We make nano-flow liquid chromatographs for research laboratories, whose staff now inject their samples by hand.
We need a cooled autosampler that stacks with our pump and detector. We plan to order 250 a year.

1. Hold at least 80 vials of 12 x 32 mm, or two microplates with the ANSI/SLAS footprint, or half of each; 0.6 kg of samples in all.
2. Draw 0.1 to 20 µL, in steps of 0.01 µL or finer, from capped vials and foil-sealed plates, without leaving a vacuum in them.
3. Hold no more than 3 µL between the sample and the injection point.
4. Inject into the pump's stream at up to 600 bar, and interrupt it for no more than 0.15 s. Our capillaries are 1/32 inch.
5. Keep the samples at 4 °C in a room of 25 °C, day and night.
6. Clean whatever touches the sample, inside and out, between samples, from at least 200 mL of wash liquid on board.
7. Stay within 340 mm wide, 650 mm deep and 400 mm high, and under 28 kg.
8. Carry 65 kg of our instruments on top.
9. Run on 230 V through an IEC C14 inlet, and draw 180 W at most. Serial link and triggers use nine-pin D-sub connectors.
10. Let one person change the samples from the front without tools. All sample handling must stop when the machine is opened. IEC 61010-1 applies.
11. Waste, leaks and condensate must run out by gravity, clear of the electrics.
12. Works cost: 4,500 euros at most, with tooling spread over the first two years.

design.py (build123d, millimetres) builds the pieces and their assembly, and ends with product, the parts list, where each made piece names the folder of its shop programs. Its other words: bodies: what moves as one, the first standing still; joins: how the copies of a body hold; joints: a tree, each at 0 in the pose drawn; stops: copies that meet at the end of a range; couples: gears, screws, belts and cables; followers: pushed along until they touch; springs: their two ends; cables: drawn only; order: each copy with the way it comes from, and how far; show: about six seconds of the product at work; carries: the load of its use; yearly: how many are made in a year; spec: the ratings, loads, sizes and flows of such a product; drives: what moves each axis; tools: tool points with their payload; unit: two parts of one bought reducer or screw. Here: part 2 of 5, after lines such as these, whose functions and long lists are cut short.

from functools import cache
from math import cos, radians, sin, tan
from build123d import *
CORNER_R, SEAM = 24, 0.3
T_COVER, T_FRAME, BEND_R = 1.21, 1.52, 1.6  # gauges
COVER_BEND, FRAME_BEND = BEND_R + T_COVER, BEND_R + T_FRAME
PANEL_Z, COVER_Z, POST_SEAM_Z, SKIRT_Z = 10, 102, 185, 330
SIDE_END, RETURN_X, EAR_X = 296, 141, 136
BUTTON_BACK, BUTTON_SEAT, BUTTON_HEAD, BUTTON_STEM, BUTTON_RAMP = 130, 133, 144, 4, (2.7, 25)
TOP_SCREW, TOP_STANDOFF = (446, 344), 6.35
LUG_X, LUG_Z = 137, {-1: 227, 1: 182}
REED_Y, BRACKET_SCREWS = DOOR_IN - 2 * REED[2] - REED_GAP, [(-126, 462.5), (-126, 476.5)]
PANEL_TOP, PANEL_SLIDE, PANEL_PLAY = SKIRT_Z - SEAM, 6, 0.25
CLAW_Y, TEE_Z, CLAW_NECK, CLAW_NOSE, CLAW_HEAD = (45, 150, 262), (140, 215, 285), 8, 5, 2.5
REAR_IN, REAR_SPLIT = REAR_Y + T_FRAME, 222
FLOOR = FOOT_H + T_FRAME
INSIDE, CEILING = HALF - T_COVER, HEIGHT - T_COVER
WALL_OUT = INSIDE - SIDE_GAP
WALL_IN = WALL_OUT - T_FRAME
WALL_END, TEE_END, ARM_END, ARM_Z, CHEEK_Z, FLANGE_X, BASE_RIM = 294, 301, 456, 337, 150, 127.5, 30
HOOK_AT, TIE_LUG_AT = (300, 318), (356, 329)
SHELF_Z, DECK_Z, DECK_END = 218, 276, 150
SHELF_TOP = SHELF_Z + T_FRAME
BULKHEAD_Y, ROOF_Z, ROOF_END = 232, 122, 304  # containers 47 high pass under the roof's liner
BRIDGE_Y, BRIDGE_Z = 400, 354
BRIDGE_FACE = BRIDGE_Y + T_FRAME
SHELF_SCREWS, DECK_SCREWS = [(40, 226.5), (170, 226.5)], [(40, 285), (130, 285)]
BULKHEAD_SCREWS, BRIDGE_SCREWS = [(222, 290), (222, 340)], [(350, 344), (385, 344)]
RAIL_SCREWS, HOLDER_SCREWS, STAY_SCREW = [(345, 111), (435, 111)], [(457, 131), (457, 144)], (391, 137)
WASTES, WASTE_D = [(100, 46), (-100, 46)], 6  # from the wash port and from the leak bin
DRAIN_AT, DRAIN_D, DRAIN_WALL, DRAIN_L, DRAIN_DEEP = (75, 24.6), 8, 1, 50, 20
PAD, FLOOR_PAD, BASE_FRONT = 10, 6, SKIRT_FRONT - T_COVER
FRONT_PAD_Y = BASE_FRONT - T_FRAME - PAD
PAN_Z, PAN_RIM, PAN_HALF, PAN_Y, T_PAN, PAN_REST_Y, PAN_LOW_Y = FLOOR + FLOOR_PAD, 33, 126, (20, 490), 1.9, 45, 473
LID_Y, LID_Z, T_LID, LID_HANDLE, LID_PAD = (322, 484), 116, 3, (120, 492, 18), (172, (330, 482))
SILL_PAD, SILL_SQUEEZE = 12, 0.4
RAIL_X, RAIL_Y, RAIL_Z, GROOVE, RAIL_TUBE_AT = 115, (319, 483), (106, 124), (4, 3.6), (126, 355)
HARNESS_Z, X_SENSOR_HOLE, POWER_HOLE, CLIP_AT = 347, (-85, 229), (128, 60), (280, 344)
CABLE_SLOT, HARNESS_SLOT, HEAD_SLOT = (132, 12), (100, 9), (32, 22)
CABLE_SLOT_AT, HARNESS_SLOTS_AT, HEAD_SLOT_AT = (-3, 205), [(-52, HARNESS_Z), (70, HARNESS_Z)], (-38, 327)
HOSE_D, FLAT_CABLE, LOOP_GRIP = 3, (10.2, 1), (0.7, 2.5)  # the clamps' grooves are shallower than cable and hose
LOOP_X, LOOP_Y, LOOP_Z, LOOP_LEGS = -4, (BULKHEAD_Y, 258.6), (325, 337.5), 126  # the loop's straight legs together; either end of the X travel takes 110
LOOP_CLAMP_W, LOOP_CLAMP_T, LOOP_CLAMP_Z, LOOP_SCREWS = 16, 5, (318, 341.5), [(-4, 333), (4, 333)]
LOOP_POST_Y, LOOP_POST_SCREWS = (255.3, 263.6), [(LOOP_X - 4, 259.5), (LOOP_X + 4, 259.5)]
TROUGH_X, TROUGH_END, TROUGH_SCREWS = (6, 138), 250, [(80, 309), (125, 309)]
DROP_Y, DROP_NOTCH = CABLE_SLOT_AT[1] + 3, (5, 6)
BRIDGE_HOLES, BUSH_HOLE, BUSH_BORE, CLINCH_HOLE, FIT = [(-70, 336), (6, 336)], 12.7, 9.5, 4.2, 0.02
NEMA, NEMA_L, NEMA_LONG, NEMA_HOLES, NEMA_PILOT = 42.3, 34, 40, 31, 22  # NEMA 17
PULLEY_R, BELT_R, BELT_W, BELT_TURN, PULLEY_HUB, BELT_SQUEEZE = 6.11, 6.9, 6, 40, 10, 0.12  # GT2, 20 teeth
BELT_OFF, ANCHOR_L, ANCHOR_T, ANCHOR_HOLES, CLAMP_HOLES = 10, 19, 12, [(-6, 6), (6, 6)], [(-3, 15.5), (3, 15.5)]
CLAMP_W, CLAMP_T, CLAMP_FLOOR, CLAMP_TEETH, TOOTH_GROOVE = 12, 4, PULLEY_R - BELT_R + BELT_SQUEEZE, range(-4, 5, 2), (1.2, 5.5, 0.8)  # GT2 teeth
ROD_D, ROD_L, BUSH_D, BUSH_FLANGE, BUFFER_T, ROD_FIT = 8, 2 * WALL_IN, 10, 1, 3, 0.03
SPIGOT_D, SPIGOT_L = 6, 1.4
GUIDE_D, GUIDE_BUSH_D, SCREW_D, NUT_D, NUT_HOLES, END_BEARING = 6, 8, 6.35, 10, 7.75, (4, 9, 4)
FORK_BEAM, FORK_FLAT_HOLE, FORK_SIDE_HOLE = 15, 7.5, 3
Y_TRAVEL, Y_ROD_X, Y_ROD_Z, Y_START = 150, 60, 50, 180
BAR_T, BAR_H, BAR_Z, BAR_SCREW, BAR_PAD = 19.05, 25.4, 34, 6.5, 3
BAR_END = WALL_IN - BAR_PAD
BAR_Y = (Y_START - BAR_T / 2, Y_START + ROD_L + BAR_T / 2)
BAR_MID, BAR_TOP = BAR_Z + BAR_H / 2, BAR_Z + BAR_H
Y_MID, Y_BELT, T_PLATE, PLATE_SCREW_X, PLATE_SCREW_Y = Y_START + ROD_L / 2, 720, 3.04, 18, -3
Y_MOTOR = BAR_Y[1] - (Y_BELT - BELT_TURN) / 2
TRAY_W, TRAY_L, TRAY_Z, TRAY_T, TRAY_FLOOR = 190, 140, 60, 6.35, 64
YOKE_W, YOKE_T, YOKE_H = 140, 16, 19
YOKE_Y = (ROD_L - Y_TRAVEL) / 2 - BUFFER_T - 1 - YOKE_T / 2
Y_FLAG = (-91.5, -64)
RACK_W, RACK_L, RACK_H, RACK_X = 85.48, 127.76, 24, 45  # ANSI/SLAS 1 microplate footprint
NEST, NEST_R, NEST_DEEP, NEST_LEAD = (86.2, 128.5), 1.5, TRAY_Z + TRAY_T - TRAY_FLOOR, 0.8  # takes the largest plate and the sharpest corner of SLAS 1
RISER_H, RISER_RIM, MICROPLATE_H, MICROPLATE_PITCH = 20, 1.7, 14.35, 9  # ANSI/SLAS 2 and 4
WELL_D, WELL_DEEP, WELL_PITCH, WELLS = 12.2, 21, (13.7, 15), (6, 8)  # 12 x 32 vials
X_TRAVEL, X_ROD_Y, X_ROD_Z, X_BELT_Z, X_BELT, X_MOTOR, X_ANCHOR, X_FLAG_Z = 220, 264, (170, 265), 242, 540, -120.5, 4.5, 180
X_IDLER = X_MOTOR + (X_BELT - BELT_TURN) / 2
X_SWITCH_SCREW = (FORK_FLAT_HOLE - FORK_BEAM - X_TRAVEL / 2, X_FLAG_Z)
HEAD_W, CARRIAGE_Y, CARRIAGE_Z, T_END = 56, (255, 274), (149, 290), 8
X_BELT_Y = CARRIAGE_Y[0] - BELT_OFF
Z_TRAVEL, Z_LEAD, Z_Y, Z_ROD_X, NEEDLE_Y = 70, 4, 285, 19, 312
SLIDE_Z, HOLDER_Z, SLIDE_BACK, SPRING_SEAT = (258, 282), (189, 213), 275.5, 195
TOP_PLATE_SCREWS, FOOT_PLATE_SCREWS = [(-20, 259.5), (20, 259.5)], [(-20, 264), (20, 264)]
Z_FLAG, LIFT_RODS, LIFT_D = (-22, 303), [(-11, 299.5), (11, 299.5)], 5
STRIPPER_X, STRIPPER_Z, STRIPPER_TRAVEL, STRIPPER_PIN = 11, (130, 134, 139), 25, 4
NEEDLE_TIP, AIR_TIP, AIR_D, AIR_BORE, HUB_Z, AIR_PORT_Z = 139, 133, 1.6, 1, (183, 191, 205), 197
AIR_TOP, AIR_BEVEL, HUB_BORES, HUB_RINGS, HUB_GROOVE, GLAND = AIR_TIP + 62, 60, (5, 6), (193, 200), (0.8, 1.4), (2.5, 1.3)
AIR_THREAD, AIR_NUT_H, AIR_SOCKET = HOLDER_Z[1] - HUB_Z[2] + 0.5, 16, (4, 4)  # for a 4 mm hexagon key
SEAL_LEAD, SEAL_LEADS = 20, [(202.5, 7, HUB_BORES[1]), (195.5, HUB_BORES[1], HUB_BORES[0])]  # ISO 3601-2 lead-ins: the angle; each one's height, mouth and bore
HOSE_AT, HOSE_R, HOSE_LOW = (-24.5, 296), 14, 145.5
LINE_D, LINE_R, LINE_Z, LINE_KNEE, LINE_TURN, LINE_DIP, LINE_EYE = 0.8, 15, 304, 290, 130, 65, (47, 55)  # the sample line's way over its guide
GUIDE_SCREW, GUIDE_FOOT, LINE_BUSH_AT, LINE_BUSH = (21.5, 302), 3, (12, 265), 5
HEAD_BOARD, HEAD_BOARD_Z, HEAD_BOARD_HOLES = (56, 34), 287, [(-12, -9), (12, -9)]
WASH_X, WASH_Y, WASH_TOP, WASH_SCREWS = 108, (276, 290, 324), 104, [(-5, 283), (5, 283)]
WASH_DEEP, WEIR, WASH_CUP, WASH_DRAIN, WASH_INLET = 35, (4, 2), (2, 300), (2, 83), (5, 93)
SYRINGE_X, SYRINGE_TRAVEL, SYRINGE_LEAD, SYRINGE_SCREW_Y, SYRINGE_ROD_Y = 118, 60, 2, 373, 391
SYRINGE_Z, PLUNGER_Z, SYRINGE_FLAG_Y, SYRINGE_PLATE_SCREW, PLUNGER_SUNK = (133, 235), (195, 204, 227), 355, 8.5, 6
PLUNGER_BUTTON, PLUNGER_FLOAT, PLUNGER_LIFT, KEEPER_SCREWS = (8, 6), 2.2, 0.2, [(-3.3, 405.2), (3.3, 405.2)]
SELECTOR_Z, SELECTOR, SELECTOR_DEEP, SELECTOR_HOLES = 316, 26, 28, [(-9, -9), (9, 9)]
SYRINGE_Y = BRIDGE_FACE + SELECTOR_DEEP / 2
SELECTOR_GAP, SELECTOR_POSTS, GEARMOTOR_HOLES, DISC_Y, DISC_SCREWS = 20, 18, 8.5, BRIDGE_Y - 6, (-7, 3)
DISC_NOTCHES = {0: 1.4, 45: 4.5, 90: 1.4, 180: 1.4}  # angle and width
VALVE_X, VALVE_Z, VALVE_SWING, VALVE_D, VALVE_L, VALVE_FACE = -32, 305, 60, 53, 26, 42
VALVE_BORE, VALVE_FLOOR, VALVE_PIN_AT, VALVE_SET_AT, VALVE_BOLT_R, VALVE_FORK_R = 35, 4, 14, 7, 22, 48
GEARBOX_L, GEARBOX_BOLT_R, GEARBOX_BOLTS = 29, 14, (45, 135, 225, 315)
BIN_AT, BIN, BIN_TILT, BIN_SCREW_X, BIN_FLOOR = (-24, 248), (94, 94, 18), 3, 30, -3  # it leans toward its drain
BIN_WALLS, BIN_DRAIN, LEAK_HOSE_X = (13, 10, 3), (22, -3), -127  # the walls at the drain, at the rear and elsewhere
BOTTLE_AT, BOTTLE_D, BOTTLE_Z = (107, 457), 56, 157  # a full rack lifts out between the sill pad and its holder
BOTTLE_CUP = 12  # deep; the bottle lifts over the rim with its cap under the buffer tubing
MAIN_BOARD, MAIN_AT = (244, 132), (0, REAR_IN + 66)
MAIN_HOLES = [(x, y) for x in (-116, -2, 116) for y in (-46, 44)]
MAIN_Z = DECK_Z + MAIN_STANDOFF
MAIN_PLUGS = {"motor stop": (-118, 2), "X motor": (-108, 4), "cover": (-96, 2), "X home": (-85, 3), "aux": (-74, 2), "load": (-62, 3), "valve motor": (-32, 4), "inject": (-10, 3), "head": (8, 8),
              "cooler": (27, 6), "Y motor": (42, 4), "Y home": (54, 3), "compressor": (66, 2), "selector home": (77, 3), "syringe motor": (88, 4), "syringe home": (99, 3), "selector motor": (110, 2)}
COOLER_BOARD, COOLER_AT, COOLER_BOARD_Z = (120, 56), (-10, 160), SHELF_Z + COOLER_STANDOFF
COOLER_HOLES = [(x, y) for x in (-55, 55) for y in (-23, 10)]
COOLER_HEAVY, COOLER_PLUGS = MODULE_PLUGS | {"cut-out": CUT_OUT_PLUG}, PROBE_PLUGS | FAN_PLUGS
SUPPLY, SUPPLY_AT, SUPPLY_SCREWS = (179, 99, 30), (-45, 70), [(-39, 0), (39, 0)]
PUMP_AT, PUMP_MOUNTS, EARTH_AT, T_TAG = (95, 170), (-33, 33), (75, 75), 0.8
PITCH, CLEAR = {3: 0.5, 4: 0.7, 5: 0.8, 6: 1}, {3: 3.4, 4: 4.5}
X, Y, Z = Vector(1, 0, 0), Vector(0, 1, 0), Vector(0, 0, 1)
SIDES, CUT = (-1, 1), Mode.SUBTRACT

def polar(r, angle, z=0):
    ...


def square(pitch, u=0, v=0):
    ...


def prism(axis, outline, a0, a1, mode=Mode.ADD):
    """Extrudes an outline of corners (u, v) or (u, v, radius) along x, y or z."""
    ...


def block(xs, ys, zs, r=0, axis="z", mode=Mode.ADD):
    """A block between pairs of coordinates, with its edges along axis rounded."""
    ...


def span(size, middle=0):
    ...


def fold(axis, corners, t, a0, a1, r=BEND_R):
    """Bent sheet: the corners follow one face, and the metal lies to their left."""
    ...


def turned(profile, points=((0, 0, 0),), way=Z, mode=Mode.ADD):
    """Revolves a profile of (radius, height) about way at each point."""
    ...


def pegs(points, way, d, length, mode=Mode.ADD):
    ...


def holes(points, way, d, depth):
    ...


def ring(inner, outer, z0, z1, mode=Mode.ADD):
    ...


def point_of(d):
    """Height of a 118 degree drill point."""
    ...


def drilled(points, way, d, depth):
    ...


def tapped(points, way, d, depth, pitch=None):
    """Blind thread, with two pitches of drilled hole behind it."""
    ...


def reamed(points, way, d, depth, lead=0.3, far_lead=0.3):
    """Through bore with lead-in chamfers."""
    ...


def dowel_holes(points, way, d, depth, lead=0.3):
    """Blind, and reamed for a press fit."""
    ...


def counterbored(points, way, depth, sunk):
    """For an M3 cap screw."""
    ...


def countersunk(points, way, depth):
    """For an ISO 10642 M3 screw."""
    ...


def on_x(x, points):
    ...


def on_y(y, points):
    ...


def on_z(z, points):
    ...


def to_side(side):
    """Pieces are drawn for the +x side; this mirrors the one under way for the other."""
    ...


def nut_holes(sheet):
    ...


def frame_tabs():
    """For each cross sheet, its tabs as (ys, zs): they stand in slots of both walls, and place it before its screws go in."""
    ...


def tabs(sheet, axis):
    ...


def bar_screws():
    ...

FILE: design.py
def wall(side):
    with BuildPart() as plate:
        rear, low, high, end = REAR_IN + FRAME_BEND, FLOOR + FRAME_BEND, CEILING - FRAME_BEND, BAR_Y[1] + BAR_T / 2
        outline = [(rear, low), (end, low), (end, CHEEK_Z, 5), (TEE_END, CHEEK_Z, 10), (TEE_END, TEE_Z[-1] + 11, 3), (WALL_END, TEE_Z[-1] + 18, 3),
                   (WALL_END, ARM_Z, 14), (ARM_END, ARM_Z, 3), (ARM_END, high), (rear, high)]
        prism("x", outline, WALL_IN, WALL_OUT)
        fold("y", [(FLANGE_X, FLOOR), (WALL_OUT, FLOOR), (WALL_OUT, 30)], T_FRAME, rear + 1, end)
        fold("y", [(WALL_OUT, ARM_Z + 5), (WALL_OUT, CEILING), (FLANGE_X + 2, CEILING)], T_FRAME, rear + 1, ARM_END)
        fold("z", [(LUG_X - 5, REAR_IN), (WALL_OUT, REAR_IN), (WALL_OUT, 20)], T_FRAME, low + 1, high - 1)
        block((FLANGE_X, LUG_X), (REAR_IN, REAR_IN + T_FRAME), (low + 1, SHELF_Z - 2))
        hook = [(WALL_IN, *HOOK_AT)]  # tubing hook
        pegs(hook, X, 15, T_FRAME)
        holes(hook, X, 8, T_FRAME)
        block((WALL_IN, WALL_OUT), (HOOK_AT[0] - 2.5, HOOK_AT[0] + 2.5), (HOOK_AT[1], HOOK_AT[1] + 9), mode=CUT)
        block((WALL_IN, WALL_OUT), span(12, TIE_LUG_AT[0]), (TIE_LUG_AT[1] - 6, ARM_Z + 3), 1, "x")  # lug for a tubing tie
        holes(on_x(WALL_IN, [TIE_LUG_AT]), X, 4, T_FRAME)
        for (y0, y1), (z0, z1) in sum(frame_tabs().values(), []):
            block((WALL_IN, WALL_OUT), (y0 - 0.1, y1 + 0.1), (z0 - 0.1, z1 + 0.1), mode=CUT)
        for ys, zs in [((30, 210), (75, 195)), ((30, 210), (240, 268)), ((30, 205), (297, 322)), ((240, 450), (36, 92))]:
            block((WALL_IN, WALL_OUT), ys, zs, 8, "x", CUT)
        for y in CLAW_Y:  # slots and keyholes for the side panel
            block((WALL_IN, WALL_OUT), (y - PANEL_SLIDE - 0.5, y + CLAW_NECK + 0.5), span(T_COVER + 1.2, PANEL_TOP - T_COVER / 2), mode=CUT)
        for z in TEE_Z:
            block((WALL_IN, WALL_OUT), span(T_COVER + 1.2, SIDE_END - T_COVER / 2 - PANEL_SLIDE), span(CLAW_NECK + CLAW_NOSE + 1, z), mode=CUT)
            block((WALL_IN, WALL_OUT), (SIDE_END - PANEL_SLIDE, SIDE_END + 0.5), span(CLAW_NECK + 1, z), mode=CUT)
        holes(on_x(WALL_IN, SHELF_SCREWS + DECK_SCREWS + BULKHEAD_SCREWS + BRIDGE_SCREWS + RAIL_SCREWS + [*HOLDER_SCREWS, STAY_SCREW] * (side > 0)), X, CLEAR[3], T_FRAME)
        holes(on_x(WALL_IN, bar_screws()), X, CLEAR[4], T_FRAME)
        holes([(WALL_IN, y, BAR_MID) for y in BAR_Y], X, 3.1, T_FRAME)
        holes([(WALL_IN, X_ROD_Y, X_ROD_Z[1])], X, SPIGOT_D + 0.1, T_FRAME)
        block((WALL_IN, WALL_OUT), span(SPIGOT_D + 0.1, X_ROD_Y), span(SPIGOT_D + 0.7, X_ROD_Z[0]), 2.9, "x", CUT)  # the head sets the lower rod's height
        holes(on_x(WALL_IN, [TOP_SCREW]), X, CLINCH_HOLE, T_FRAME)
        to_side(side)
        nut_holes("Left wall" if side > 0 else "Right wall")
    return plate.part


def make_right_wall():
    return wall(-1)


def make_left_wall():
    return wall(1)


def shifted(at, points):
    return [(at[0] + u, at[1] + v) for u, v in points]


def make_shelf():
    with BuildPart() as shelf:
        fold("y", [(-WALL_IN, 233), (-WALL_IN, SHELF_Z), (WALL_IN, SHELF_Z), (WALL_IN, 233)], T_FRAME, 30, 185)
        block(span(2 * (WALL_IN - FRAME_BEND)), (12, BULKHEAD_Y - T_FRAME - SEAM), (SHELF_Z, SHELF_TOP))
        tabs("Shelf", "z")
        block(*map(span, CABLE_SLOT, CABLE_SLOT_AT), (SHELF_Z, SHELF_TOP), 4, mode=CUT)
        nut_holes("Shelf")
        holes(on_z(SHELF_Z, shifted(SUPPLY_AT, SUPPLY_SCREWS)), Z, CLEAR[3], T_FRAME)
        holes(on_z(SHELF_Z, shifted(COOLER_AT, COOLER_HOLES)), Z, CLINCH_HOLE, T_FRAME)
        holes(on_z(SHELF_Z, [EARTH_AT]), Z, 4, T_FRAME)
    return shelf.part


def make_board_deck():
    with BuildPart() as deck:
        top = MAIN_Z - 1.5
        fold("y", [(-WALL_IN, top), (-WALL_IN, DECK_Z), (WALL_IN, DECK_Z), (WALL_IN, top)], T_FRAME, 28, DECK_END - 13)
        block(span(2 * (WALL_IN - FRAME_BEND)), (14, DECK_END), (DECK_Z, DECK_Z + T_FRAME))
        tabs("Board deck", "z")
        fold("x", [(REAR_IN, top), (REAR_IN, DECK_Z), (20, DECK_Z)], T_FRAME, 6 - LUG_X, LUG_X - 6)
        for side in SIDES:
            block((side * 15, side * 100), (40, 105), (DECK_Z, DECK_Z + T_FRAME), 8, mode=CUT)
        holes(on_z(DECK_Z, [POWER_HOLE]), Z, BUSH_HOLE, T_FRAME)
        holes(on_z(DECK_Z, shifted(MAIN_AT, MAIN_HOLES)), Z, CLINCH_HOLE, T_FRAME)
        nut_holes("Board deck")
    return deck.part


def make_bulkhead():
    with BuildPart() as plate:
        back, half = BULKHEAD_Y - T_FRAME, WALL_IN - SEAM
        ys = (back, BULKHEAD_Y)
        fold("x", [(back, 135), (back, ROOF_Z), (ROOF_END, ROOF_Z)], T_FRAME, -half, half)
        block(span(2 * half), ys, (135, 270))
        tabs("Bulkhead", "y")
        block(span(2 * (WALL_IN - FRAME_BEND)), ys, (270, CEILING - FRAME_BEND))
        fold("z", [(WALL_IN, 215), (WALL_IN, BULKHEAD_Y), (-WALL_IN, BULKHEAD_Y), (-WALL_IN, 215)], T_FRAME, 278, 350)
        fold("x", [(BULKHEAD_Y, 350), (BULKHEAD_Y, CEILING), (215, CEILING)], T_FRAME, -FLANGE_X, FLANGE_X)
        for size, at in [(HEAD_SLOT, HEAD_SLOT_AT), *[(HARNESS_SLOT, at) for at in HARNESS_SLOTS_AT]]:
            block(span(size[0], at[0]), ys, span(size[1], at[1]), 4, "y", CUT)
        block(span(7.4, X_IDLER), ys, span(CLEAR[3], X_BELT_Z), 1.6, "y", CUT)  # the slot tensions the belt
        holes([(X_MOTOR, back, X_BELT_Z)], Y, NEMA_PILOT + 0.3, T_FRAME)
        holes(on_y(back, square(NEMA_HOLES, X_MOTOR, X_BELT_Z)), Y, CLEAR[3], T_FRAME)
        holes(on_y(back, [X_SENSOR_HOLE]), Y, BUSH_HOLE, T_FRAME)
        holes(on_z(ROOF_Z, shifted((WASH_X, 0), WASH_SCREWS)), Z, CLEAR[3], T_FRAME)
        nut_holes("Bulkhead")
    return plate.part


def make_loop_clamp():
    """Its face y = 0 is screwed to the bulkhead or to the head's post. It squeezes the flat cable and the air hose, and lets them out through flared mouths."""
    with BuildPart() as clamp:
        end = LOOP_CLAMP_W / 2
        block((-end, end), (0, LOOP_CLAMP_T), LOOP_CLAMP_Z, 1.5, "y")
        for z, width, deep in zip(LOOP_Z, (FLAT_CABLE[0], HOSE_D), LOOP_GRIP):
            prism("z", [(-end, 0), (end, 0), (end, deep + 1), (end - 3, deep), (3 - end, deep), (-end, deep + 1)], *span(width + 0.4, z), CUT)
        holes(on_y(0, LOOP_SCREWS), Y, CLEAR[3], LOOP_CLAMP_T)
    return clamp.part


def make_loop_trough():
    """The head's loop stands on edge on it, and rolls along the bulkhead."""
    with BuildPart() as trough:
        top = LOOP_Z[0] - FLAT_CABLE[0] / 2
        fold("x", [(TROUGH_END, top), (BULKHEAD_Y, top), (BULKHEAD_Y, TROUGH_SCREWS[0][1] - 6)], T_FRAME, *TROUGH_X)
        holes(on_y(BULKHEAD_Y, TROUGH_SCREWS), Y, CLEAR[3], T_FRAME)
    return trough.part


def valve_point(r, angle):
    """On the bridge, about the injection valve; 0 is straight up."""
    return VALVE_X + r * sin(radians(angle)), VALVE_Z + r * cos(radians(angle))


def syringe_plate_screws():
    return [(SYRINGE_X + side * SYRINGE_PLATE_SCREW, z) for z in (SYRINGE_Z[0] - T_END / 2, SYRINGE_Z[1] + T_END / 2) for side in SIDES]


def selector_screws():
    return [(SYRINGE_X + u, SELECTOR_Z - v) for u, v in SELECTOR_HOLES]


def bin_screws():
    return shifted(BIN_AT, [tuple(polar(side * BIN_SCREW_X, BIN_TILT))[:2] for side in SIDES])


def make_bridge():
    with BuildPart() as bridge:
        half, ys, high = WALL_IN - FRAME_BEND - 1, (BRIDGE_Y, BRIDGE_FACE), BRIDGE_Z - FRAME_BEND
        fold("y", [(WALL_IN, ARM_Z + 1), (WALL_IN, BRIDGE_Z), (-WALL_IN, BRIDGE_Z), (-WALL_IN, ARM_Z + 1)], T_FRAME, 340, BRIDGE_Y - 4)
        fold("x", [(BRIDGE_FACE, ARM_Z), (BRIDGE_FACE, BRIDGE_Z), (BRIDGE_Y - 10, BRIDGE_Z)], T_FRAME, -half, half)
        low, edge, waist = SYRINGE_Z[0] - T_END - 0.5, WALL_IN - 1, WALL_IN - FRAME_BEND
        tongue = [(-80, BIN_AT[1] - 10, 8), (26, BIN_AT[1] - 10, 8), (26, 270, 8)]  # carries the leak bin
        prism("y", [(-half, ARM_Z - 3, 2), (-80, ARM_Z - 3, 5), *tongue, (92, 270, 10), (92, low, 3), (waist, low), (waist, 295), (edge, 300), (edge, ARM_Z - 3),
                    (half, ARM_Z), (half, high), (-half, high)], *ys)
        tabs("Bridge", "y")
        fold("z", [(WALL_IN, STAY_SCREW[0] - 7), (WALL_IN, BRIDGE_FACE), (waist - 5, BRIDGE_FACE)], T_FRAME, low, CHEEK_Z)  # stays the syringe drive's foot against the wall
        block(span(16, SYRINGE_X), ys, (PLUNGER_Z[0] - SYRINGE_TRAVEL, PLUNGER_Z[1]), 1, "y", CUT)  # its ends stop the plunger slide
        holes(on_y(BRIDGE_Y, [valve_point(0, 0)]), Y, NEMA_PILOT + 0.3, T_FRAME)
        holes([(SYRINGE_X, BRIDGE_Y, SELECTOR_Z)], Y, 8, T_FRAME)
        holes(on_y(BRIDGE_Y, BRIDGE_HOLES), Y, BUSH_HOLE, T_FRAME)
        holes(on_y(BRIDGE_Y, [LINE_BUSH_AT]), Y, LINE_BUSH, T_FRAME)
        holes(on_y(BRIDGE_Y, syringe_plate_screws() + bin_screws() + [valve_point(GEARBOX_BOLT_R, a) for a in GEARBOX_BOLTS]), Y, CLEAR[3], T_FRAME)
        nut_holes("Bridge")
    return bridge.part


# ---------------------------------------------------------------- cold room

def make_floor_pad():
    with BuildPart() as pad:
        ear = BAR_Y[1] + BAR_T / 2 + 1
        half = [(FLANGE_X - 1, 22), (FLANGE_X - 1, ear), (WALL_IN, ear), (WALL_IN, FRONT_PAD_Y), (WALL_IN - PAD, BASE_FRONT - FRAME_BEND)]
        prism("z", half + [(-x, y) for x, y in half[::-1]], FLOOR, PAN_Z)
    return pad.part


def make_side_pad():
    with BuildPart() as pad:
        back, sill, top = BULKHEAD_Y - T_FRAME - 1, RAIL_Y[1], SHELF_Z - PAD
        steps = [(FRONT_PAD_Y - SEAM, COVER_Z), (sill, COVER_Z), (sill, RAIL_Z[0]), (RAIL_Y[0], RAIL_Z[0]), (RAIL_Y[0], ROOF_Z), (back, ROOF_Z), (back, top)]
        prism("x", [(12, PAN_Z), (FRONT_PAD_Y - SEAM, PAN_Z), *steps, (12, top)], *span(PAD))
        for y in BAR_Y:
            block(span(PAD), span(BAR_T + 0.6, y), span(BAR_H + 0.6, BAR_MID), mode=CUT)
    return pad.part


def make_roof_pad():
    with BuildPart() as pad:
        zs = (SHELF_Z - PAD, SHELF_Z)
        block(span(2 * WALL_IN - 8), (REAR_IN + 2 * PAD, BULKHEAD_Y - T_FRAME - 1), zs)
        block(*map(span, CABLE_SLOT, CABLE_SLOT_AT), zs, 4, mode=CUT)
        holes(on_z(zs[0], shifted(SUPPLY_AT, SUPPLY_SCREWS) + [(PUMP_AT[0] + x, PUMP_AT[1]) for x in PUMP_MOUNTS]), Z, 9, PAD)
    return pad.part


def dropped_leads():
    """Where the leads of the cooler and the Y axis go down through the shelf."""
    return [COOLER_AT[0] + x for x in (COOLER_HEAVY | COOLER_PLUGS).values()] + [MAIN_PLUGS[name][0] for name in ("Y motor", "Y home")]


def make_lead_seal():
    """A foam comb that is pushed into the roof pad's slot once the leads are laid."""
    with BuildPart() as seal:
        (length, width), (x0, y0) = CABLE_SLOT, CABLE_SLOT_AT
        zs = (SHELF_Z - PAD - 1, SHELF_Z - 1)
        block(span(length + 0.6, x0), span(width + 0.6, y0), zs, 4)
        for x in dropped_leads():
            block(span(DROP_NOTCH[0], x), (DROP_Y - DROP_NOTCH[1] / 2, y0 + width), zs, mode=CUT)
    return seal.part


def make_roof_liner():
    with BuildPart() as liner:
        zs = (ROOF_Z - PAD, ROOF_Z)
        block(span(2 * (WALL_IN - PAD - SEAM)), (BULKHEAD_Y - T_FRAME, ROOF_END), zs)
        block(span(23, WASH_X), (WASH_Y[0] - 0.5, WASH_Y[1] + 0.5), zs, mode=CUT)
    return liner.part


def make_bulkhead_pad():
    with BuildPart() as pad:
        block(span(2 * (WALL_IN - PAD - SEAM)), (BULKHEAD_Y - T_FRAME - PAD, BULKHEAD_Y - T_FRAME), (ROOF_Z - PAD, SHELF_Z - PAD - SEAM))
        holes(on_y(BULKHEAD_Y, [X_SWITCH_SCREW]), -Y, 9, T_FRAME + PAD)
    return pad.part


def make_front_pad():
    with BuildPart() as pad:
        ys = (FRONT_PAD_Y, FRONT_PAD_Y + PAD)
        block(span(2 * (WALL_IN - PAD)), ys, (PAN_Z, COVER_Z))
        holes(on_y(FRONT_PAD_Y, WASTES), Y, PAD, PAD)
        block(span(PAD, DRAIN_AT[0]), ys, (PAN_Z, DRAIN_AT[1] + PAD / 2), mode=CUT)
    return pad.part


def make_sill_pad():
    """The cold room's front wall: it stands on the front bar, fits under the rails and wipes the cooling cover."""
    with BuildPart() as pad:
        half = [(WALL_IN - PAD, BAR_TOP), (WALL_IN - PAD, RAIL_Z[0]), (RAIL_X, RAIL_Z[0]), (RAIL_X, LID_Z + SILL_SQUEEZE)]
        prism("y", half + [(-x, z) for x, z in half[::-1]], FRONT_PAD_Y - 2 * SILL_PAD, FRONT_PAD_Y - SILL_PAD)
    return pad.part


def make_sill_filler():
    """Closes the gap between sill pad and front pad, under the apron."""
    with BuildPart() as pad:
        block(span(2 * (WALL_IN - PAD)), (FRONT_PAD_Y - SILL_PAD, FRONT_PAD_Y), (BAR_TOP, COVER_Z))
    return pad.part


def make_lid_pad():
    """Lies on the cooling cover, and leaves room for the fingers behind its handle."""
    with BuildPart() as pad:
        (width, ys), zs = LID_PAD, (LID_Z + T_LID, LID_Z + T_LID + PAD)
        block(span(width), ys, zs, 5)
        block(span(60), span(36, ys[1]), zs, 8, mode=CUT)
    return pad.part


def make_tray_rest():
    """Lifts the drip tray's rear end."""
    with BuildPart() as rest:
        block(span(200), span(20, PAN_REST_Y), (PAN_Z, PAN_Z + FLOOR_PAD))
    return rest.part


def pan_body(inset):
    """The drip tray's outside, or the room in it: sides that slope at 45 degrees, and a floor that falls to the drain."""
    rim, z = PAN_RIM - T_PAN, PAN_Z + inset
    with BuildPart() as body:
        for height in (z - 1, rim + inset):
            shrink = 5 + rim - height + inset * 2 ** 0.5
            with BuildSketch(Plane.XY.offset(height)), Locations((0, sum(PAN_Y) / 2)):
                RectangleRounded(2 * (PAN_HALF - shrink), PAN_Y[1] - PAN_Y[0] - 2 * shrink, 28 - shrink)
        loft()
        floor = [(y, z + FLOOR_PAD * (PAN_LOW_Y - y) / (PAN_LOW_Y - PAN_REST_Y)) for y in PAN_Y]
        prism("x", floor + [(y, z - 2) for y in PAN_Y[::-1]], -PAN_HALF, PAN_HALF, CUT)
    return body.part


def make_drip_tray():
    outside, room = pan_body(0), pan_body(T_PAN)
    with BuildPart() as pan:
        block(span(2 * PAN_HALF), PAN_Y, (PAN_RIM - T_PAN, PAN_RIM))
        add(outside)
        add(room, mode=CUT)
        drilled(on_y(PAN_Y[1], [DRAIN_AT]), -Y, DRAIN_D, DRAIN_DEEP)  # the outlet's bore lies level with the floor
    return pan.part


def make_drain_outlet():
    """Hot-air welded into the drip tray; it reaches out through the skirt, where the drain hose is pushed on."""
    with BuildPart() as tube:
        ring(DRAIN_D - 2 * DRAIN_WALL, DRAIN_D, 0, DRAIN_L)
    return tube.part

def cover_rail(side):
    with BuildPart() as rail:
        (deep, high), rear, front = GROOVE, LID_Y[0] - 1.1, RAIL_Y[1]
        block((RAIL_X, WALL_IN), RAIL_Y, RAIL_Z)
        mouth = [(front - 6, LID_Z), (front, LID_Z - 3), (front, RAIL_Z[1]), (front - 12, RAIL_Z[1]), (front - 22, LID_Z + high)]  # a ledge to lay the cover on, and a flare above it
        prism("x", [(rear, LID_Z, 1.3), *mouth, (rear, LID_Z + high, 1.3)], RAIL_X, RAIL_X + deep, CUT)
        tapped(on_x(WALL_IN, RAIL_SCREWS), -X, 3, 10)
        to_side(side)
        if side < 0:
            tapped(on_z(RAIL_Z[1], BRACKET_SCREWS), -Z, 3, 7.5)
            holes([(LEAK_HOSE_X, BRIDGE_FACE + BIN_DRAIN[0], RAIL_Z[0])], Z, WASTE_D + 0.5, RAIL_Z[1] - RAIL_Z[0])
        else:
            holes(on_z(RAIL_Z[0], [RAIL_TUBE_AT]), Z, 2.5, RAIL_Z[1] - RAIL_Z[0])
    return rail.part


def make_left_rail():
    return cover_rail(1)


def make_right_rail():
    return cover_rail(-1)


def make_cooling_cover():
    """It slides out between the posts, and ends behind the door's flanges; only its narrow, upturned handle reaches between them."""
    with BuildPart() as lid:
        half, (rear, front), (width, face, high) = RAIL_X + GROOVE[0] - 0.5, LID_Y, LID_HANDLE
        side = [(half - 3, rear), (half, rear + 10), (half, front - 10), (half - 3, front), (width / 2, front, 1.5), (width / 2, face - 2 * T_LID)]  # lead-ins at both ends
        prism("z", side + [(-x, *rest) for x, *rest in side[::-1]], LID_Z, LID_Z + T_LID)
        fold("x", [(front, LID_Z), (face, LID_Z), (face, LID_Z + high)], T_LID, *span(width), r=T_LID)
    return lid.part


def wash_block():
    with BuildPart() as port:
        back, post, front = WASH_Y
        block(span(22), (back, front), (WASH_TOP - WASH_DEEP - 4, ROOF_Z), 2)
        block(span(22), (post, front), (WASH_TOP, ROOF_Z), mode=CUT)
        turned([(0, 0), (2.75, 0), (1.5, 1.25), (1.5, WASH_DEEP), (0, WASH_DEEP + point_of(3))], [(0, NEEDLE_Y, WASH_TOP)], -Z, CUT)
        holes(on_z(WASH_TOP, [WASH_CUP]), -Z, 10, WASH_TOP - WASH_DRAIN[1] + 3)
        tapped(on_z(ROOF_Z, WASH_SCREWS), -Z, 3, 8)
        for y, at, way, core, thread, length in ((back, WASH_DRAIN, Y, 5, 6, 13), (front, WASH_INLET, -Y, 2.5, 3, 6.5)):
            holes(on_y(y, [at]), way, core, abs(y - WASH_CUP[1]))
            holes(on_y(y, [at]), way, thread, length)
    return port.part


def make_wash_port():
    """Both needles stand in the well, the air needle 8 deep. Fresh liquid rises from the sample needle's tip and spills over the weir into the cup, which also takes the syringe's waste."""
    with BuildPart() as port:
        add(wash_block())
        block(span(WEIR[0]), (WASH_CUP[1], NEEDLE_Y + WEIR[0] / 2), (WASH_TOP - WEIR[1], WASH_TOP), 1.98, mode=CUT)
    return port.part


def make_leak_bin():
    """Hangs under the injection valve, its ports and its loop. About the middle of its rear face; the sump drains through a barb in the side."""
    with BuildPart() as tub:
        (width, length, height), (drain_wall, rear_wall, rim), (y, z) = BIN, BIN_WALLS, BIN_DRAIN
        inside = drain_wall - width / 2
        block(span(width), (0, length), span(height), 3)
        block((inside, width / 2 - rim), (rear_wall, length - rim), (BIN_FLOOR, height), 5, mode=CUT)
        block((inside, inside + 12), span(12, y), (z - 3.5, height), 2.5, mode=CUT)
        tapped([(side * BIN_SCREW_X, 0, 0) for side in SIDES], Y, 3, 7.5)
        holes([(-width / 2, y, z)], X, 6, drain_wall)
    return tub.part


def make_bottle_holder():
    with BuildPart() as cup:
        r, low, back = BOTTLE_D / 2 + 0.5, BOTTLE_Z - 3, WALL_IN - BOTTLE_AT[0]
        pegs([(0, 0, low)], Z, 2 * r + 4, BOTTLE_CUP + 3)
        prism("y", [(back, RAIL_Z[1] + 1), (back, CHEEK_Z + 8), (0, CHEEK_Z + 8), (0, low), (back - 18, low), (back - 8, RAIL_Z[1] + 1)], *span(14))
        holes([(0, 0, BOTTLE_Z)], Z, 2 * r, BOTTLE_CUP)
        holes([(0, 0, low)], Z, 36, 3)
        holes([(back, 0, z) for _, z in HOLDER_SCREWS], -X, 4, 6)  # for heat-set inserts
    return cup.part


# ---------------------------------------------------------------- tray and Y axis

def make_buffer():
    with BuildPart() as buffer:
        ring(ROD_D - 0.3, 15, 0, BUFFER_T)
    return buffer.part


def make_bar_pad():
    """Keeps the wall's heat from a cross bar's end."""
    with BuildPart() as pad:
        block(span(BAR_T), span(BAR_H), (0, BAR_PAD), 1)
        holes([(0, side * BAR_SCREW, 0) for side in SIDES], Z, CLEAR[4], BAR_PAD)
        holes([(0, 0, 0)], Z, 3.1, BAR_PAD)
    return pad.part


def cross_bar(inward):
    block(span(2 * BAR_END), span(BAR_T), (BAR_Z, BAR_TOP))
    block(span(24), span(BAR_T), span(9.2, Y_ROD_Z), 2.6, "y", CUT)
    for d, depth in ((CLEAR[4], BAR_T), (SPIGOT_D, 2)):
        holes([(side * Y_ROD_X, inward * BAR_T / 2, Y_ROD_Z) for side in SIDES], Y * -inward, d, depth)
    for side in SIDES:
        tapped([(side * BAR_END, 0, BAR_MID + k * BAR_SCREW) for k in SIDES], X * -side, 4, 10)
        dowel_holes([(side * BAR_END, 0, BAR_MID)], X * -side, 3, 9)


def make_rear_bar():
    with BuildPart() as bar:
        cross_bar(1)
        tapped([(side * PLATE_SCREW_X, PLATE_SCREW_Y, BAR_TOP) for side in SIDES], -Z, 3, 8)
        tapped([(Y_FLAG[0], BAR_T / 2, Y_ROD_Z + 3 - FORK_BEAM + FORK_FLAT_HOLE)], -Y, 3, 7.5)
    return bar.part


def make_front_bar():
    with BuildPart() as bar:
        cross_bar(-1)
        reamed([(0, 0, BAR_TOP)], -Z, 5 - FIT, BAR_H, far_lead=0)
        holes(on_y(-BAR_T / 2, WASTES), Y, WASTE_D + 1, BAR_T)
    return bar.part


def make_motor_plate():
    with BuildPart() as plate:
        zs, reach = (0, T_PLATE), BAR_Y[0] + PLATE_SCREW_Y - Y_MOTOR
        block(span(52), (-23, reach + 6.5), zs, 3)
        holes([(0, 0, 0)], Z, NEMA_PILOT + 0.3, T_PLATE)
        holes(on_z(0, square(NEMA_HOLES)), Z, CLEAR[3], T_PLATE)
        for side in SIDES:  # the slots tension the belt
            block(span(CLEAR[3], side * PLATE_SCREW_X), span(6.4, reach), zs, 1.6, mode=CUT)
    return plate.part


def make_yoke():
    with BuildPart() as yoke:
        low, notch = TRAY_Z - YOKE_H, Y_ROD_Z + 4.5
        prism("y", [(-YOKE_W / 2, low), (-13, low), (-13, notch, 3.5), (13, notch, 3.5), (13, low), (YOKE_W / 2, low), (YOKE_W / 2, TRAY_Z), (-YOKE_W / 2, TRAY_Z)], *span(YOKE_T))
        reamed([(side * Y_ROD_X, YOKE_T / 2, Y_ROD_Z) for side in SIDES], -Y, BUSH_D, YOKE_T, far_lead=0)
        tapped([(side * RACK_X, 0, TRAY_Z) for side in SIDES], -Z, 3, 8)
    return yoke.part


def tray_screws():
    return [(a * RACK_X, b * YOKE_Y) for a in SIDES for b in SIDES] + [(BELT_R + v, u) for u, v in ANCHOR_HOLES]


def nest(x, floor):
    block(span(NEST[0], x), span(NEST[1]), (floor, floor + NEST_DEEP), NEST_R, mode=CUT)


def with_lead_ins(body):
    """Chamfers the rims of a piece's nests."""
    with BuildPart() as piece:
        add(body)
        rims = [wire for wire in piece.faces().sort_by(Axis.Z)[-1].inner_wires() if wire.length > NEST[1]]
        chamfer([edge for wire in rims for edge in wire.edges()], NEST_LEAD)
    return piece.part


def tray_body():
    with BuildPart() as tray:
        top = TRAY_Z + TRAY_T
        block(span(TRAY_W), span(TRAY_L), (TRAY_Z, top), 3)
        for side in SIDES:
            nest(side * RACK_X, TRAY_FLOOR)
            block(span(50, side * (RACK_X + 2)), span(84), (TRAY_Z, TRAY_FLOOR), 8, mode=CUT)  # cold air reaches the racks
        countersunk(on_z(TRAY_FLOOR, tray_screws()), -Z, TRAY_FLOOR - TRAY_Z)
        reamed(on_z(top, [Y_FLAG]), -Z, 3 - FIT, TRAY_T, far_lead=0)
    return tray.part


def make_tray():
    return with_lead_ins(tray_body())


def riser_body():
    with BuildPart() as riser:
        top = RISER_H + NEST_DEEP
        block(span(RACK_W), span(RACK_L), (0, top), 3.5)
        block(span(NEST[0] + 2 * RISER_RIM), span(NEST[1] + 2 * RISER_RIM), (top - 7, top), 3)
        nest(0, RISER_H)
        block(span(RACK_W - 14), span(RACK_L - 14), (0, top), 8, mode=CUT)
    return riser.part


def make_plate_riser():
    """Brings a microplate's seal up to the vials' caps, where the air needle and the stripper reach it."""
    return with_lead_ins(riser_body())


def make_rack():
    with BuildPart() as rack:
        block(span(RACK_W), span(RACK_L), (0, RACK_H), 3.5)
        with Locations((0, 0, RACK_H)), GridLocations(*WELL_PITCH, *WELLS):
            Hole(WELL_D / 2, WELL_DEEP)
    return rack.part


def make_belt_anchor():
    """The belt's back lies on y = 0; the face z = 0 is screwed to the carriage or the tray."""
    with BuildPart() as anchor:
        prism("z", [(-6, 0), (6, 0), (10, 4), (10, ANCHOR_T), (-10, ANCHOR_T), (-10, 4)], 0, ANCHOR_L)
        tapped(on_z(0, ANCHOR_HOLES), Z, 3, 8)
        holes(on_y(0, CLAMP_HOLES), Y, CLEAR[3], ANCHOR_T)  # both beyond the belt, where a driver passes behind the head board
    return anchor.part


def plain_belt_clamp():
    with BuildPart() as clamp:
        block(span(CLAMP_W), (-CLAMP_T, 0), (1, ANCHOR_L))
        block(span(CLAMP_W), (CLAMP_FLOOR, 0), span(BELT_W + 0.4, BELT_OFF), mode=CUT)  # it squeezes the belt before it seats
        holes(on_y(0, CLAMP_HOLES), -Y, 3, CLAMP_T)
    return clamp.part


def make_belt_clamp():
    """Its face y = 0 is screwed to the anchor; five of the belt's teeth lie in the grooves across its channel."""
    blank, (width, length, deep) = plain_belt_clamp(), TOOTH_GROOVE
    with BuildPart() as clamp:
        add(blank)
        with BuildSketch(Plane.XZ), Locations(*[(x, BELT_OFF) for x in CLAMP_TEETH]):
            SlotCenterToCenter(length, width, rotation=90)
        extrude(amount=deep - CLAMP_FLOOR, mode=CUT)
    return clamp.part


# ---------------------------------------------------------------- needle head

def make_idler_post():
    with BuildPart() as post:
        seat = X_BELT_Y - BULKHEAD_Y - 4.4
        turned([(0, 0), (4.7, 0), (5, 0.3), (5, seat), (2.49, seat), (2.49, seat + 11.2), (2.19, seat + 11.5), (0, seat + 11.5)])
        ring(4, 6, seat + 8.8, seat + 9.55, CUT)
        tapped([(0, 0, 0)], Z, 3, 5.5)
    return post.part


def anchor_screws():
    return [(X_ANCHOR + u, X_BELT_Z + BELT_R + v) for u, v in ANCHOR_HOLES]


def make_carriage():
    with BuildPart() as carriage:
        back, front = CARRIAGE_Y
        block(span(HEAD_W), CARRIAGE_Y, CARRIAGE_Z)
        block(span(32), (front - 3, front), (SLIDE_Z[0] - Z_TRAVEL, SLIDE_Z[1]), 4.5, "y", CUT)  # its shoulders stop the needle slide
        block(span(42), (back, back + 12), (214, 246), 4.5, "y", CUT)
        reamed([(-HEAD_W / 2, X_ROD_Y, z) for z in X_ROD_Z], X, BUSH_D, HEAD_W)
        reamed([(0, back, X_FLAG_Z)], Y, 3 - FIT, front - back, far_lead=0)
        counterbored(on_y(front, anchor_screws()), -Y, front - back, 9)
        tapped(on_y(back, shifted((0, HEAD_BOARD_Z), HEAD_BOARD_HOLES)), Y, 3, 7.5)
        tapped(on_z(CARRIAGE_Z[1], TOP_PLATE_SCREWS), -Z, 3, 9)
        tapped(on_z(CARRIAGE_Z[0], FOOT_PLATE_SCREWS), Z, 3, 9)
    return carriage.part


def z_rods():
    return [(side * Z_ROD_X, Z_Y) for side in SIDES]


def motor_seat(y, low):
    """Pilot bore and sunk screws of a stepper that stands on a plate."""
    reamed([(0, y, low + T_END)], -Z, NEMA_PILOT + 0.1, T_END, far_lead=0)
    counterbored(on_z(low, square(NEMA_HOLES, 0, y)), Z, T_END, 3.5)


def bearing_seat(y, top):
    outer, width = END_BEARING[1] - FIT / 2, END_BEARING[2]
    turned([(0, 0), (outer / 2 + 0.3, 0), (outer / 2, 0.3), (outer / 2, width), (3.7, width), (3.7, T_END), (0, T_END)], [(0, y, top)], -Z, CUT)


def make_head_top():
    with BuildPart() as plate:
        low, front = CARRIAGE_Z[1], Z_FLAG[1] + FORK_BEAM
        half, back, notch = HEAD_W / 2, CARRIAGE_Y[0], NEEDLE_Y - 5  # the needle union and the line guide rise past the notch
        prism("z", [(-half, back, 2), (half, back, 2), (half, notch, 2), (-7, notch, 3.5), (-7, front, 2), (-half, front, 2)], low, low + T_END)
        counterbored(on_z(low, LOOP_POST_SCREWS), Z, T_END, 3.5)
        reamed(on_z(low, [HOSE_AT]), Z, HOSE_D + 0.1, T_END, 0.6, 0.6)  # the air hose lies still in it, clear of both edges
        motor_seat(Z_Y, low)
        reamed(on_z(low, z_rods()), Z, GUIDE_D + 0.03, T_END, far_lead=0)
        holes(on_z(low, TOP_PLATE_SCREWS), Z, CLEAR[3], T_END)
        holes([(Z_FLAG[0], front - FORK_FLAT_HOLE, low)], Z, 3, T_END)
    return plate.part


def make_loop_post():
    """Stands on the head's top plate, and takes the loop's moving clamp."""
    with BuildPart() as post:
        (back, front), low = LOOP_POST_Y, CARRIAGE_Z[1] + T_END
        block(span(LOOP_CLAMP_W, LOOP_X), LOOP_POST_Y, (low, LOOP_CLAMP_Z[1]), 1, "y")
        block(span(LOOP_CLAMP_W, LOOP_X), (back, LOOP_Y[1]), (low + 13, LOOP_CLAMP_Z[1]), mode=CUT)
        holes(on_y(LOOP_Y[1], shifted((LOOP_X, 0), LOOP_SCREWS)), Y, 3, front - LOOP_Y[1])
        tapped(on_z(low, LOOP_POST_SCREWS), Z, 3, 9)
    return post.part


def make_head_foot():
    with BuildPart() as plate:
        top = CARRIAGE_Z[0]
        block(span(HEAD_W), (CARRIAGE_Y[0], Z_Y + 7.5), (top - T_END, top), 2)
        bearing_seat(Z_Y, top)
        reamed(on_z(top, z_rods()), -Z, GUIDE_D - ROD_FIT, T_END, far_lead=0)
        holes(on_z(top, FOOT_PLATE_SCREWS), -Z, CLEAR[3], T_END)
    return plate.part


def nut_seat(y, top, height, sunk=3.5):
    holes([(0, y, top)], -Z, NUT_D + 0.2, 13)
    holes([(0, y, top)], -Z, 7.5, height)
    counterbored([(side * NUT_HOLES, y, top - height) for side in SIDES], Z, height, sunk)


def hose_notch(length, zs):
    x, y = HOSE_AT
    block((x - 10, x + 3.5), (y - 3.5, y - 3.5 + length), zs, 3.3, mode=CUT)


def make_needle_slide():
    with BuildPart() as slide:
        low, top = SLIDE_Z
        half = [(6, CARRIAGE_Y[1] - 2.5), (6, SLIDE_BACK, 3.3), (27, SLIDE_BACK, 2), (27, 307, 2), (7, 307, 4.2), (7, NEEDLE_Y + 7.5, 2)]
        prism("z", half + [(-x, *rest) for x, *rest in half[::-1]], low, top)
        hose_notch(7, SLIDE_Z)
        nut_seat(Z_Y, top, top - low)
        tapped(on_z(top, [GUIDE_SCREW]), -Z, 3, 8)
        reamed(on_z(top, z_rods()), -Z, GUIDE_BUSH_D, top - low)
        reamed(on_z(top, [Z_FLAG]), -Z, 3 - FIT, top - low, far_lead=0)
        holes(on_z(top, LIFT_RODS), -Z, LIFT_D + 0.3, top - low)
        holes([(0, NEEDLE_Y, top)], -Z, 8, 10)  # M8 x 1 for the union; with that out, the air needle and its hub lift through the core hole
        holes([(0, NEEDLE_Y, top)], -Z, 7, top - low)
    return slide.part


def line_point(run):
    """On the sample line, so far below the knee where it turns toward the guide's lower eye."""
    return Vector(2 * LINE_R, NEEDLE_Y, LINE_KNEE) + polar(cos(radians(LINE_DIP)), LINE_TURN, -sin(radians(LINE_DIP))) * run


def make_line_guide():
    """Rides on the needle slide. It takes the sample line from the union over a saddle and down through two eyes, and lets it hang well under the valve motors."""
    with BuildPart() as guide:
        (low, top), r, ys, way = SLIDE_Z, LINE_R, span(6, NEEDLE_Y), line_point(1) - line_point(0)
        turned([(0, -3), (r + 1.5, -3), (r + 1.5, -1), (r - 0.6, -1), (r - 0.6, 1), (r + 1.5, 1), (r + 1.5, 3), (0, 3)], [(r, NEEDLE_Y, LINE_Z)], Y)
        prism("y", [(-r, LINE_Z - 2 * r), (3 * r, LINE_Z - 2 * r), (3 * r, LINE_Z), (5.5, LINE_Z), (5.5, LINE_Z + r + 2), (-r, LINE_Z + r + 2)], *ys, CUT)  # the union lifts out past it
        left, right, shoulder, eye = r + 1, 2 * r - 3, NEEDLE_Y - 5, line_point(LINE_EYE[0] + 2)
        prism("y", [(left, top), (right, top), (right, LINE_Z - 6), (2 * r + 2.5, LINE_Z - 6), (2 * r + 2.5, LINE_Z), (left, LINE_Z)], *ys)
        block((left, right), (GUIDE_SCREW[1] - 5, ys[1]), (top, top + GUIDE_FOOT))
        arm = [(shoulder, top), (shoulder, low + 4), (eye.Y - 5, eye.Z + 1), (eye.Y - 5, eye.Z - 3), (eye.Y, eye.Z - 3), (eye.Y - 1, eye.Z + 1), (ys[1], low + 5), (ys[1], top)]
        prism("x", arm, left, left + 3.5)  # it lies against the slide's shoulder, and so cannot turn about its screw
        pegs([line_point(LINE_EYE[0])], way, 5, LINE_EYE[1] - LINE_EYE[0])
        holes([line_point(LINE_EYE[0] - 8)], way, 2 * LINE_D, 20)
        holes([(2 * r, NEEDLE_Y, LINE_Z)], -Z, 2 * LINE_D, 6)
        holes(on_z(top, [GUIDE_SCREW]), Z, CLEAR[3], GUIDE_FOOT)
    return guide.part


def make_air_holder():
    with BuildPart() as holder:
        low, top = HOLDER_Z
        needle, front = [(0, NEEDLE_Y, top)], NEEDLE_Y + 9
        block(span(54), (SLIDE_BACK, front), HOLDER_Z, 2)
        hose_notch(10.5, HOLDER_Z)
        holes([(0, Z_Y, top)], -Z, 9, top - low)
        reamed(on_z(top, z_rods()), -Z, GUIDE_BUSH_D, top - low)
        reamed([(side * STRIPPER_X, NEEDLE_Y, top) for side in SIDES], -Z, STRIPPER_PIN + 0.03, top - low)
        holes(on_z(top, LIFT_RODS), -Z, NEEDLE_SPRING["outer"] + 0.5, top - SPRING_SEAT)
        holes(on_z(top, LIFT_RODS), -Z, CLEAR[3], top - low)
        tapped([(-STRIPPER_X - FORK_BEAM + FORK_FLAT_HOLE, NEEDLE_Y, top)], -Z, 3, 7)
        tapped(needle, -Z, 8, AIR_THREAD, 1)  # M8 x 1 for the air nut; the hub's O-rings pass inside its crests
        holes(needle, -Z, HUB_BORES[1], top - SEAL_LEADS[1][0])  # stepped, so that the lower O-ring passes the air port untouched
        holes(needle, -Z, HUB_BORES[0], top - HUB_Z[1])
        for z, mouth, bore in SEAL_LEADS:  # a cone squeezes each O-ring into its bore
            length = (mouth - bore) / 2 / tan(radians(SEAL_LEAD))
            turned([(0, 0), (mouth / 2, 0), (bore / 2, length), (0, length)], [(0, NEEDLE_Y, z)], -Z, CUT)
        holes(needle, -Z, 4.1, top - low)
        holes([(0, front, AIR_PORT_Z)], -Y, 3, 4.5)
        holes([(0, front, AIR_PORT_Z)], -Y, 2.5, 9)
    return holder.part


def make_lift_rod():
    """Hangs by its clip on the needle slide, guides a spring and carries the air holder."""
    with BuildPart() as rod:
        clip, r = SLIDE_Z[1] - SPRING_SEAT, LIFT_D / 2
        turned([(0, 0), (r - 0.3, 0), (r, 0.3), (r, clip + 2.7), (r - 0.3, clip + 3), (0, clip + 3)])
        ring(4, 6, clip, clip + 0.75, CUT)
        tapped([(0, 0, 0)], Z, 3, 7.5)
        holes([(0, r, clip - SLIDE_Z[1] + SLIDE_Z[0] - 6)], -Y, 2, LIFT_D)  # a pin in it holds the rod against its screw
    return rod.part


def make_stripper_foot():
    with BuildPart() as foot:
        tip, low, top = STRIPPER_Z
        block(span(2 * STRIPPER_X + 10), span(11), (low, top), 5)
        pegs([(0, 0, tip)], Z, 10.5, low - tip)
        holes([(0, 0, tip)], Z, 3, top - tip)
        reamed([(side * STRIPPER_X, 0, top) for side in SIDES], -Z, STRIPPER_PIN - 0.03, top - low, far_lead=0)
    return foot.part


def make_stripper_pin():
    with BuildPart() as pin:
        r, clip = STRIPPER_PIN / 2 - 0.005, HOLDER_Z[1] - STRIPPER_Z[1]
        turned([(0, 0), (r - 0.3, 0), (r, 0.3), (r, clip + 3.7), (r - 0.3, clip + 4), (0, clip + 4)])
        ring(3.2, 5, clip, clip + 0.65, CUT)
    return pin.part


def make_air_needle():
    """Hard tube with a ground and polished piercing bevel."""
    with BuildPart() as needle:
        ring(AIR_BORE, AIR_D, AIR_TIP, AIR_TOP)
        slope = tan(radians(AIR_BEVEL))
        prism("y", [(-1, AIR_TIP - 0.2 * slope), (1, AIR_TIP - 0.2 * slope), (1, AIR_TIP + 1.8 * slope)], -1, 1, CUT)
    return needle.part


def make_needle_hub():
    """The air comes into the waist between two O-rings; a third, in the gland on top, seals the sample needle."""
    with BuildPart() as hub:
        (low, seat, top), (r, head), step = HUB_Z, [d / 2 - 0.04 for d in HUB_BORES], AIR_PORT_Z + 1
        turned([(0, low), (1.7, low), (2, low + 0.3), (2, seat), (r, seat), (r, step), (head, step + head - r), (head, top), (0, top)])
        for z, d in zip(HUB_RINGS, HUB_BORES):
            ring(d - 2 * HUB_GROOVE[0], d, *span(HUB_GROOVE[1], z), CUT)
        drilled([(0, 0, low)], Z, AIR_D + 0.05, AIR_TOP - low)
        holes([(0, 0, low)], Z, 1.2, top - low)
        holes([(0, 0, top)], -Z, *GLAND)
        holes([(0, r, AIR_PORT_Z)], -Y, 1, r)
    return hub.part


def turned_air_nut():
    with BuildPart() as nut:
        top = AIR_NUT_H
        turned([(0, 0), (3.3, 0), (4, 0.7), (4, 8), (3.3, 8), (3.3, 10), (5.5, 10), (5.5, top - 0.5), (5, top), (0, top)])
        drilled([(0, 0, top)], -Z, AIR_SOCKET[0] + 0.1, AIR_SOCKET[1] + 1)
        drilled([(0, 0, top)], -Z, 2, 10)
        holes([(0, 0, 0)], Z, 1, top)
    return nut.part


def make_air_nut():
    """M8 x 1; it holds the hub down and closes the gland. With the sample needle out, a hexagon key reaches its socket through the needle slide."""
    blank = turned_air_nut()
    with BuildPart() as nut:
        add(blank)
        socket(AIR_SOCKET[0], AIR_NUT_H, AIR_SOCKET[1])
    return nut.part


def coil(outer, wire, length):
    with BuildPart() as spring:
        ring(outer - 2 * wire, outer, 0, length)
    return spring.part


NEEDLE_SPRING = dict(outer=12, wire=1.1, length=SLIDE_Z[0] - SPRING_SEAT)  # the pair gives 40 to 73 N, of which 30 N reach the air needle's tip
STRIPPER_SPRING = dict(outer=5.8, wire=0.5, length=HOLDER_Z[0] - STRIPPER_Z[2])  # the pair holds a vial down with 7 N as the needle leaves it
BUTTON_SPRING = dict(outer=7, wire=0.6, length=BUTTON_HEAD - BUTTON_SEAT)


def make_needle_spring():
    return coil(**NEEDLE_SPRING)


def make_stripper_spring():
    return coil(**STRIPPER_SPRING)


def make_button_spring():
    return coil(**BUTTON_SPRING)


# ---------------------------------------------------------------- syringe drive and valves

def make_syringe_top():
    with BuildPart() as plate:
        low, back = SYRINGE_Z[1], SYRINGE_FLAG_Y - FORK_BEAM
        block(span(43), (back, BRIDGE_Y), (low, low + T_END), 2)
        motor_seat(SYRINGE_SCREW_Y, low)
        reamed([(0, SYRINGE_ROD_Y, low)], Z, GUIDE_D + 0.03, T_END, far_lead=0)
        holes([(0, back + FORK_FLAT_HOLE, low)], Z, 3, T_END)
        tapped([(side * SYRINGE_PLATE_SCREW, BRIDGE_Y, low + T_END / 2) for side in SIDES], -Y, 3, 7.5)
    return plate.part


def make_syringe_foot():
    with BuildPart() as plate:
        top = SYRINGE_Z[0]
        block(span(28), (SYRINGE_SCREW_Y - 10, BRIDGE_Y), (top - T_END, top), 2)
        bearing_seat(SYRINGE_SCREW_Y, top)
        reamed([(0, SYRINGE_ROD_Y, top)], -Z, GUIDE_D - ROD_FIT, T_END, far_lead=0)
        tapped([(side * SYRINGE_PLATE_SCREW, BRIDGE_Y, top - T_END / 2) for side in SIDES], -Y, 3, 7.5)
    return plate.part


def make_plunger_slide():
    """The plunger's button floats on the ledge of its arm, and finds the barrel's axis; a sprung ball keeps it up against the keeper, without end play."""
    with BuildPart() as slide:
        low, arm, top = PLUNGER_Z
        front = SYRINGE_Y + 8.5
        half = [(12, SYRINGE_FLAG_Y - 4, 2), (12, BRIDGE_Y - 1.5, 1), (6.5, BRIDGE_Y - 1.5, 4.2), (6.5, front, 2)]
        prism("z", half + [(-x, *rest) for x, *rest in half[::-1]], low, top)
        block(span(24), (BRIDGE_Y - 1.5, front), (arm, top), mode=CUT)
        nut_seat(SYRINGE_SCREW_Y, top, top - low, PLUNGER_SUNK)
        reamed([(0, SYRINGE_ROD_Y, top)], -Z, GUIDE_BUSH_D, top - low)
        reamed([(0, SYRINGE_FLAG_Y, top)], -Z, 3 - FIT, top - low, far_lead=0)
        block(span(24), (SYRINGE_Y - PLUNGER_BUTTON[0] / 2 - PLUNGER_FLOAT, front), (arm - PLUNGER_BUTTON[1] - PLUNGER_LIFT, arm), mode=CUT)
        holes(on_z(low, [(0, SYRINGE_Y), *KEEPER_SCREWS]), Z, 3, arm - low)
    return slide.part


def make_plunger_keeper():
    """Draws the plunger down by its button; the rod stands free in the slot."""
    with BuildPart() as keeper:
        zs = (PLUNGER_Z[1], PLUNGER_Z[1] + T_FRAME)
        block(span(16), (BRIDGE_FACE + 0.4, SYRINGE_Y + 8.5), zs, 1)
        block((-PLUNGER_FLOAT, 16), span(2 * PLUNGER_FLOAT, SYRINGE_Y), zs, 2.1, mode=CUT)
        holes(on_z(zs[0], KEEPER_SCREWS), Z, CLEAR[3], T_FRAME)
    return keeper.part


def make_gearmotor_plate():
    with BuildPart() as plate:
        block(span(2 * SELECTOR_POSTS + 10), span(28), (0, T_FRAME), 4)
        holes([(0, 0, 0)], Z, 7.3, T_FRAME)
        holes([(0, side * GEARMOTOR_HOLES, 0) for side in SIDES], Z, CLEAR[3], T_FRAME)
        holes([(side * SELECTOR_POSTS, 0, 0) for side in SIDES], Z, 4, T_FRAME)  # wide, so that the coupled motor centres on the valve before its screws are tightened
    return plate.part


def make_slotted_disc():
    """Couples the gearmotor to the syringe valve; a narrow notch marks each port, and the wide one tells them apart."""
    with BuildPart() as disc:
        turned([(0, -10), (5, -10), (5, -0.5), (12, -0.5), (12, 0.5), (5, 0.5), (5, 5.5), (0, 5.5)])
        reamed([(0, 0, -10)], Z, 4.02, 15.5)
        with BuildSketch():
            for angle, width in DISC_NOTCHES.items():
                with PolarLocations(12, 1, angle):
                    RectangleRounded(8, width, 0.65)
        extrude(amount=1, both=True, mode=CUT)
        holes([(0, 5, z) for z in DISC_SCREWS], -Y, 3, 5)
    return disc.part


def make_valve_body():
    """Centres the valve head on the gearbox's pilot. Along z from the bridge; +y is down, and the stop pin swings in the gap about -y."""
    with BuildPart() as body:
        ring(NEMA_PILOT, VALVE_D, 0, VALVE_L)
        holes([(0, 0, VALVE_FLOOR)], Z, VALVE_BORE, VALVE_L)
        apex = Vector(0, 2 / sin(radians(VALVE_SWING / 2)))
        gap = [apex, *[apex + polar(45, 270 + side * VALVE_SWING / 2) for side in SIDES]]
        prism("z", [(p.X, p.Y) for p in gap], VALVE_FLOOR + 1, VALVE_L, CUT)
        holes([polar(GEARBOX_BOLT_R, a) for a in GEARBOX_BOLTS], Z, CLEAR[3], VALVE_FLOOR)
        tapped([(side * VALVE_BOLT_R, 0, VALVE_L) for side in SIDES], -Z, 3, 8)
    return body.part
